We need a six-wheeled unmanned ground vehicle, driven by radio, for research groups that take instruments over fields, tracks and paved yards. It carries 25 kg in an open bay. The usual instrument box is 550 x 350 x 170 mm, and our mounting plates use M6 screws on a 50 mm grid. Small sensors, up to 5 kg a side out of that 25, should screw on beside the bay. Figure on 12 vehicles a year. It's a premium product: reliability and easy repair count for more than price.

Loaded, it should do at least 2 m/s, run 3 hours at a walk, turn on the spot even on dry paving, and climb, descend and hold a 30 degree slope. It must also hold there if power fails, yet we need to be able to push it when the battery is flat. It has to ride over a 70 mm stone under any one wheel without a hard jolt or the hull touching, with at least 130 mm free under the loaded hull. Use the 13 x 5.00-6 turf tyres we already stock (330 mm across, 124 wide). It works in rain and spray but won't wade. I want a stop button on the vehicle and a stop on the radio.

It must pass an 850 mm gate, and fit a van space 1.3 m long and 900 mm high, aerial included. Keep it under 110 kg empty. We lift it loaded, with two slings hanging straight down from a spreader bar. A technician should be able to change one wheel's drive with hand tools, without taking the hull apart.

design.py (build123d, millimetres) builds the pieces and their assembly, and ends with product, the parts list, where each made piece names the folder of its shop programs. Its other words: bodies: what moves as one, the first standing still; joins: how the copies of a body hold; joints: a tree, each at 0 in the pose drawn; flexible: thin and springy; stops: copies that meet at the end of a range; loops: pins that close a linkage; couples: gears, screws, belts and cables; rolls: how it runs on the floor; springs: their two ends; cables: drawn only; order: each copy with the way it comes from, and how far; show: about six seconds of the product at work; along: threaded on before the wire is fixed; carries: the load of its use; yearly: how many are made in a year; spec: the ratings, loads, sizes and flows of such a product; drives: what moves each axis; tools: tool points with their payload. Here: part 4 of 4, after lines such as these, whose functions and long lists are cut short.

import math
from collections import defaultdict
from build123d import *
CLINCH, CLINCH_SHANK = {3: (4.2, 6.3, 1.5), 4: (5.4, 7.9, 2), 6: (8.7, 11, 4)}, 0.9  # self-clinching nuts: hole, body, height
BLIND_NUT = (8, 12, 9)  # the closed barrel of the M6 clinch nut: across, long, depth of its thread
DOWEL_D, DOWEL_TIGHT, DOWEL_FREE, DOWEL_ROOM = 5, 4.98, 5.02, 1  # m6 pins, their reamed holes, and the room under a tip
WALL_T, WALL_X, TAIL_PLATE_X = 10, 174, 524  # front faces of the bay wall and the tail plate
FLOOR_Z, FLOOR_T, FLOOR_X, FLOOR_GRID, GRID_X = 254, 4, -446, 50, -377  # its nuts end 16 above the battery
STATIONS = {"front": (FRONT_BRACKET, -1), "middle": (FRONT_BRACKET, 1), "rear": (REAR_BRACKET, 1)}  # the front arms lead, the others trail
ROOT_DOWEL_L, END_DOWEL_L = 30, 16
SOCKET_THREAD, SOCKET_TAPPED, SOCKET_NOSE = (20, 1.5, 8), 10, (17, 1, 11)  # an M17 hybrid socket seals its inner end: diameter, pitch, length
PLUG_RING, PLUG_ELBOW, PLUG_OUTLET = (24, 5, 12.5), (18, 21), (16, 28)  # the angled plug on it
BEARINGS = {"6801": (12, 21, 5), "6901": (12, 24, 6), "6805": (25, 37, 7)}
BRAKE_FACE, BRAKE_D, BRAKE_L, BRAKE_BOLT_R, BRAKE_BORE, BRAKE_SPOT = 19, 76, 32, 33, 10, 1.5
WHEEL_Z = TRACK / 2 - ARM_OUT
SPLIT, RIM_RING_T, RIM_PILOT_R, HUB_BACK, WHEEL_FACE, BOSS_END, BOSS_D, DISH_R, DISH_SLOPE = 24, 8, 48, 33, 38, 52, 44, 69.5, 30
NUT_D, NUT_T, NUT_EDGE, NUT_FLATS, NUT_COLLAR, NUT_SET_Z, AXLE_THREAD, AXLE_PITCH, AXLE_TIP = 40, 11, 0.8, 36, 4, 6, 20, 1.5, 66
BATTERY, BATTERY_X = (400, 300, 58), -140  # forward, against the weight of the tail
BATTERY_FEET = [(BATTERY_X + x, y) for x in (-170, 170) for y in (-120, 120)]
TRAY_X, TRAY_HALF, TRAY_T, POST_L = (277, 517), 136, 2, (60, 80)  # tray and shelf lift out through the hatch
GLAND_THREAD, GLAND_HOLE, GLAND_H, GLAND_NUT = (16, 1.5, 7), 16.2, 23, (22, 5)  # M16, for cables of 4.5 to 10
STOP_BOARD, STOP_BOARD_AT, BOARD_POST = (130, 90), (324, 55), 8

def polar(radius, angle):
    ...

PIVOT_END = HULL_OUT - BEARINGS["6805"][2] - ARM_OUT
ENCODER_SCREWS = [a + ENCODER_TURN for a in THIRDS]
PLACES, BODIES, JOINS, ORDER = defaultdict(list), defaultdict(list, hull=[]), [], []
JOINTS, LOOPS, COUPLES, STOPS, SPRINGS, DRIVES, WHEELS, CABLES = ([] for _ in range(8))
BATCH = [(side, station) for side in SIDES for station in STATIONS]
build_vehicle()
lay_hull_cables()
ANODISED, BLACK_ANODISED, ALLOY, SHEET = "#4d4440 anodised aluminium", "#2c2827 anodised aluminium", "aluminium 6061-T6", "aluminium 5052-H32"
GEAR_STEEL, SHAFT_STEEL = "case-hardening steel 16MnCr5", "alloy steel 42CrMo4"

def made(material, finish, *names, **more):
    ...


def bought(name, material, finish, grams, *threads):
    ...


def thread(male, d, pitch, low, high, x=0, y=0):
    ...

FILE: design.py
def panel_part(piece, name, finish, grams, d, pitch, low, high, nut, nut_grams):
    return {piece: bought(name, "PA6-GF30", finish, grams, thread(True, d, pitch, low, high)), f"{piece.removesuffix(' body')} nut": bought(name, "brass", "nickel", nut_grams, thread(False, d, pitch, 0, nut))}


STANDARDS = {"Cap": "ISO4762", "Button": "ISO7380", "Countersunk": "ISO10642"}
MOTOR, BRAKE = "frameless brushless kit motor 70 x 18, 48 V, 12 A winding, 1.25 N m steady, 3.5 peak, 3500 rpm, Hall sensors", "power-off holding brake 76 x 32, 2 N m, coil 24 V 0.62 A"
DAMPER, STOP = "coil-over oil damper with bump and rebound pads, 215 long, stroke 48.5, lined eyes 14 x 10", "latching stop button for a 22 mm hole, tapered red head, 2 NC, 10 A"
WHEEL_BEARING, GLAND = "taper roller bearing 32905, 25 x 42 x 12", "nylon screw gland M16 x 1.5 with sealing ring and locknut, for cables of 4.5 to 10, IP68"

product = {
    "name": "Six-wheeled unmanned ground vehicle",
    "yearly": 12,
    "pieces": {
        **made(ALLOY, ANODISED, "Left side plate", "Right side plate", "Cross member", "Nose strip", "Bay wall", "Tail plate", "Floor rail", "Left deck", "Right deck", "Gusset", "Handle", "Bracket base",
               "Bracket frame", "Bracket fin", "Rear deck", "Cover", "Raised panel", "Flange plate", "Outrigger RH", "Outrigger LH", "End plate RH", "End plate LH", "Shock mount", "Finned housing", "Bearing nose"),
        **made(SHEET, ANODISED, "Nose plate", "Belly plate", "Bay floor", "Arm cover"),
        **made(SHEET, "aluminium", "Tray", "Shelf"),
        **made(ALLOY, "aluminium", "Rotor hub", "Magnet holder"),
        **made(ALLOY, BLACK_ANODISED, "Outer rim", "Inner rim"),
        **made("aluminium 7075-T6", ANODISED, "Swing arm RH", "Swing arm LH"),
        **made("acetal (POM)", "black plastic", "Bumper", "Cable comb"),
        **made("HDPE", "black plastic", "Wear sheet"),
        **made("rubber EPDM", "black rubber", "Gasket"),
        **made(GEAR_STEEL, "steel", "Motor shaft", "Second sun", "First planet", "Planet", "Planet pin 6x12", "Planet pin 6x14", "Seal sleeve"),
        **made(SHAFT_STEEL, "steel", "Planet carrier", "Bearing spacer"),
        **made(SHAFT_STEEL, "zinc steel", "Eye bush"),
        **made(SHAFT_STEEL, "zinc steel", "Pivot shaft", threads=[thread(False, *SOCKET_THREAD[:2], PIVOT_END, PIVOT_END + SOCKET_TAPPED)]),
        **made(SHAFT_STEEL, "zinc steel", "Axle", threads=[thread(True, AXLE_THREAD, AXLE_PITCH, WHEEL_Z + BOSS_END + 2, WHEEL_Z + AXLE_TIP)]),
        **made("aluminium 7075-T6", "#151515 anodised aluminium", "Wheel nut", threads=[thread(False, AXLE_THREAD, AXLE_PITCH, 0, NUT_T)]),
        **made("steel C45", "blackened steel", "End shield"),
        **made("spring steel", "black paint", "Coil spring"),
        **made("FR4", "green", "Encoder board", "Stop board"),
        **{name: {"bought": f"{STANDARDS[name.split()[0]]} {name.split()[-1]}", "finish": "stainless steel"} for name in PLACES if name.split()[0] in STANDARDS},
        **{f"Bearing {size} {ring} ring": {"bought": f"BEARING {size}"} for size in BEARINGS for ring in ("inner", "outer")},  # all with rubber seals
        "Set screw": bought("set screw M4 x 10 with a brass tip", "stainless steel 304", "stainless steel", 0.8, thread(True, 4, 0.7, 0, -10)),
        "Bearing 32905 inner ring": bought(WHEEL_BEARING, "bearing steel 100Cr6 ring and rollers, pressed steel cage", "ground steel", 42),
        "Bearing 32905 outer ring": bought(WHEEL_BEARING, "bearing steel 100Cr6", "ground steel", 22),
        **{f"Clinch nut M{m}": {"bought": f"CLINCH M{m}"} for m in (3, 4)},
        "Clinch nut M6": bought("self-clinching blind nut M6, closed end, knurled", "stainless steel 303", "stainless steel", 4.1, thread(False, 6, 1, -CLINCH_SHANK, BLIND_NUT[2])),
        "Rotor wave washer": {**bought("bearing preload wave washer 17 x 20.6", "spring steel", "blackened steel", 0.4), "flexible": True},
        "Pivot shim": bought("bearing shim ring 32 x 36.8 x 0.5", "stainless spring steel 301", "stainless steel", 1),
        "Thrust washer": bought("hardened shim ring DIN 988 6 x 12 x 0.5", "hardened steel, 45 HRC", "ground steel", 0.33),
        "Washer": {"bought": "ISO7089 M6", "finish": "stainless steel"},
        "Nut M6": {"bought": "ISO4032 M6", "finish": "stainless steel"},
        **{f"Dowel pin {DOWEL_D}x{long}": {"bought": f"ISO2338 {DOWEL_D}x{long}", "finish": "stainless steel"} for long in (ROOT_DOWEL_L, END_DOWEL_L)},
        "Lead grommet": bought("rubber cable sleeve grommet for a 13 mm hole, 7 long", "rubber CR", "black rubber", 0.35),
        "Drain valve": bought("snap-in one-way drain valve for a 10 mm hole, 3 mm panel", "rubber EPDM", "black rubber", 0.6),
        "Cable gland": bought(GLAND, "PA6", "grey plastic", 6.4, thread(True, *GLAND_THREAD[:2], 0, -GLAND_THREAD[2])),
        "Cable gland nut": bought(GLAND, "PA6", "grey plastic", 1.3, thread(False, *GLAND_THREAD[:2], 0, GLAND_NUT[1])),
        "Pivot socket": bought("M17 hybrid panel socket, M20 thread with O-ring, IP67, 5 x 20 A and 12 signal contacts", "brass", "nickel", 28,
                               thread(True, *SOCKET_THREAD[:2], 0, -SOCKET_THREAD[2]), thread(True, *SOCKET_NOSE[:2], PLUG_RING[1], SOCKET_NOSE[2])),
        "Wheel plug": bought("M17 hybrid angled cable plug, IP67, 5 x 20 A and 12 signal contacts", "zinc", "nickel", 48, thread(False, *SOCKET_NOSE[:2], PLUG_RING[1], SOCKET_NOSE[2])),
        "Ring pin": {"bought": "ISO2338 4x8"},
        "Ring gear": bought("stock internal gear, module 1, 72 teeth, 83 x 22, with keyway, nitrided", SHAFT_STEEL, "steel", 225),
        "Encoder magnet": bought("encoder magnet 6 x 3, NdFeB N35H, magnetised across its diameter", "neodymium", "nickel", 0.64),
        "Nose O-ring": {"bought": "ORING 79x2", "material": "rubber NBR"},
        "Rim O-ring": {"bought": "ORING 133x2", "material": "rubber NBR"},
        "Sun pin": bought("hardened dowel pin 6 m6 x 16, steel, ISO 8734", "hardened steel, 60 HRC", "ground steel", 3.5),
        "First needle bearing": bought("drawn cup needle bearing HK0606, 6 x 10 x 6", "bearing steel 100Cr6", "bright steel", 1.5),
        "Needle bearing": bought("drawn cup needle bearing HK0608, 6 x 10 x 8", "bearing steel 100Cr6", "bright steel", 2.1),
        "Brake key": bought("parallel key DIN6885 A 3 x 3 x 10, steel C45", "steel C45", "bright steel", 0.66),
        "Rotor key": bought("parallel key DIN6885 A 4 x 4 x 12, steel C45", "steel C45", "bright steel", 1.4),
        "Wheel key": bought("parallel key DIN6885 A 8 x 7 x 16, steel C45", "steel C45", "bright steel", 6.3),
        "Shaft seal": bought("rotary shaft seal 30 x 47 x 5, type AS, nbr", "rubber NBR", "black rubber", 12),
        "Motor stator": bought(MOTOR, "laminated silicon steel and copper", "copper", 273),
        "Motor rotor": bought(MOTOR, "steel ring with neodymium magnets", "nickel", 112.5),
        "Brake body": bought(BRAKE, "mild steel S235", "zinc steel", 597, *[thread(False, 4, 0.7, -BRAKE_L, 8 - BRAKE_L, *[round(v, 3) for v in polar(BRAKE_BOLT_R, a)]) for a in ENCODER_SCREWS]),
        "Brake disc": bought(BRAKE, "steel hub, aluminium disc with linings", "black linings", 53),
        "Damper body": bought(DAMPER, "aluminium 7075-T6", BLACK_ANODISED, 150),
        "Damper rod": bought(DAMPER, "hardened shaft steel", "blackened steel", 65),
        "Spring retainer": bought(DAMPER, "aluminium 7075-T6", BLACK_ANODISED, 11),
        "Tyre": bought("pneumatic turf tyre 13 x 5.00-6, tubeless, 2 ply, 130 kg", "rubber NR", "#57504c rubber", 1500),
        "Valve": bought("tubeless tyre valve with cap and sealing ring, screw-in M6", "brass", "nickel", 8, thread(True, 6, 1, 0, -6)),
        "Tray standoff": bought("brass pillar M4 x 60, tapped at both ends", "brass", "brass", 20, thread(False, 4, 0.7, 0, 10), thread(False, 4, 0.7, POST_L[0], POST_L[0] - 10)),
        "Shelf standoff": bought("brass pillar M4 x 80 with an 8 mm stud", "brass", "brass", 28, thread(True, 4, 0.7, 0, -8), thread(False, 4, 0.7, POST_L[1], POST_L[1] - 10)),
        "Board standoff": bought("brass board pillar M3 x 8 with a 6 mm stud", "brass", "brass", 1.8, thread(True, 3, 0.5, 0, -6), thread(False, 3, 0.5, BOARD_POST, 2)),
        "Battery": bought("lithium iron phosphate battery pack 48 V 20 Ah, 80 A, sealed to IP67, with protection, thermistor, two handles and touch-proof sockets", "aluminium case", "blue paint", 9000, *[thread(False, 4, 0.7, 0, 12, x - BATTERY_X, y) for x, y in BATTERY_FEET]),
        "Amplifier": bought("brushless servo amplifier 48 V, 20 A, 40 A peak, CAN, safe torque off, brake lines passed through", "aluminium case", "black paint", 280),
        "Bus block": bought("covered two-pole fuse and distribution block 80 V 100 A, with six blade fuses 25 A", "copper in PA6", "grey plastic", 290),
        "Fuse holder": bought("bolt-down fuse holder with fuse 80 A 80 V", "PA6-GF30", "black plastic", 60),
        "Branch fuses": bought("blade fuse block with three fuses 5 A 80 V", "PA6-GF30", "black plastic", 55),
        "Contactor": bought("DC contactor 100 A 80 V with mirror contact, coil 24 V 0.4 A", "PA6-GF30", "black plastic", 190),
        "Converter": bought("DC-DC converter 48 V to 24 V 150 W", "aluminium case", "aluminium", 280),
        "Shunt regulator": bought("shunt regulator 56 V 40 A, for two outside resistors", "aluminium case", "black paint", 180),
        "Brake resistor": bought("thick-film brake resistor 3 ohm 600 W with thermostat, for a heat sink", "ceramic on an aluminium base", "black plastic", 150),
        "Safety relay": bought("two-channel safety relay 24 V, force-guided contacts 6 A, monitored reset", "PA6", "yellow plastic", 170),
        "Computer": bought("embedded controller computer 24 V 20 W, CAN, Ethernet, 12 V and 5 V outputs", "aluminium case", "grey paint", 420),
        "Radio": bought("radio modem 12 V 3 W with two remote stop contacts", "aluminium case", "black paint", 90),
        "Network switch": bought("Ethernet switch, 5 ports, 12 V 2 W", "aluminium case", "blue paint", 70),
        "Inertial unit": bought("inertial measurement unit 5 V", "aluminium case", "red paint", 20),
        **panel_part("Stop button body", STOP, "yellow plastic", 14, 22, 1.5, -13, -0.5, 6, 10),
        "Stop button head": bought(STOP, "PA6", "#c0282e plastic", 14),
        "Stop button contacts": bought(STOP, "PA6", "grey plastic", 28),
        **panel_part("Reset button", "panel push button 16 mm, momentary, with boot, 3 A", "black plastic", 16, 16, 1, -15, 0, 3, 2.8),
        **panel_part("Antenna", "whip antenna on a bulkhead elbow, M10", "#35302e plastic", 70, 10, 1, -12, 0, 3, 2.3),
        **panel_part("Main switch", "battery isolator switch 100 A 60 V, M22", "black plastic", 130, 22, 1.5, 0, 12, 5, 12),
        **panel_part("Charge socket", "circular charge socket 60 V 10 A with cap, M19", "black plastic", 25, 19, 1, -12, 0, 4, 6),
        **panel_part("Tow socket", "circular socket, three poles, 24 V 10 A, with cap, M19, keyed apart from the charger's", "red plastic", 25, 19, 1, -12, 0, 4, 6),
    },
    "bodies": BODIES,
    "joins": JOINS,
    "joints": JOINTS,
    "loops": LOOPS,
    "couples": COUPLES,
    "stops": STOPS,
    "springs": SPRINGS,
    "drives": DRIVES,
    "cables": CABLES,
    "rolls": {"along": [-1, 0, 0], "wheels": WHEELS},
    "tools": [{"on": "Bay floor-1", "at": [(FLOOR_X + WALL_X) / 2, 0, FLOOR_Z + FLOOR_T], "payload_kg": 25}],
    "carries": [{"on": ["Bay floor-1"], "newtons": 250}],
    "order": ORDER,
    "show": [
        {"move": {"roll": 400}, "seconds": 1.2},
        *[{"move": {"roll": 800 + 400 * k, **{f"{side} {station} arm": 20 * (station == raised) for side, station in BATCH}}, "seconds": 1, "steady": True} for k, raised in enumerate([*STATIONS, None])],
        {"move": {"stop button": 5}, "seconds": 0.6},
    ],
    "spec": {
        "size": [1170, 764, 800], "grams": 86000, "volts": 48, "run_hours": 3,
        "loads": [{"on": "Handle-1", "newtons": 600, "way": [0, 0, 1]}, {"on": "Shock mount-1", "newtons": 2300, "way": [0, 0, 1]}],  # half the laden vehicle; 200 N m on an arm at its bump stop
    },
}
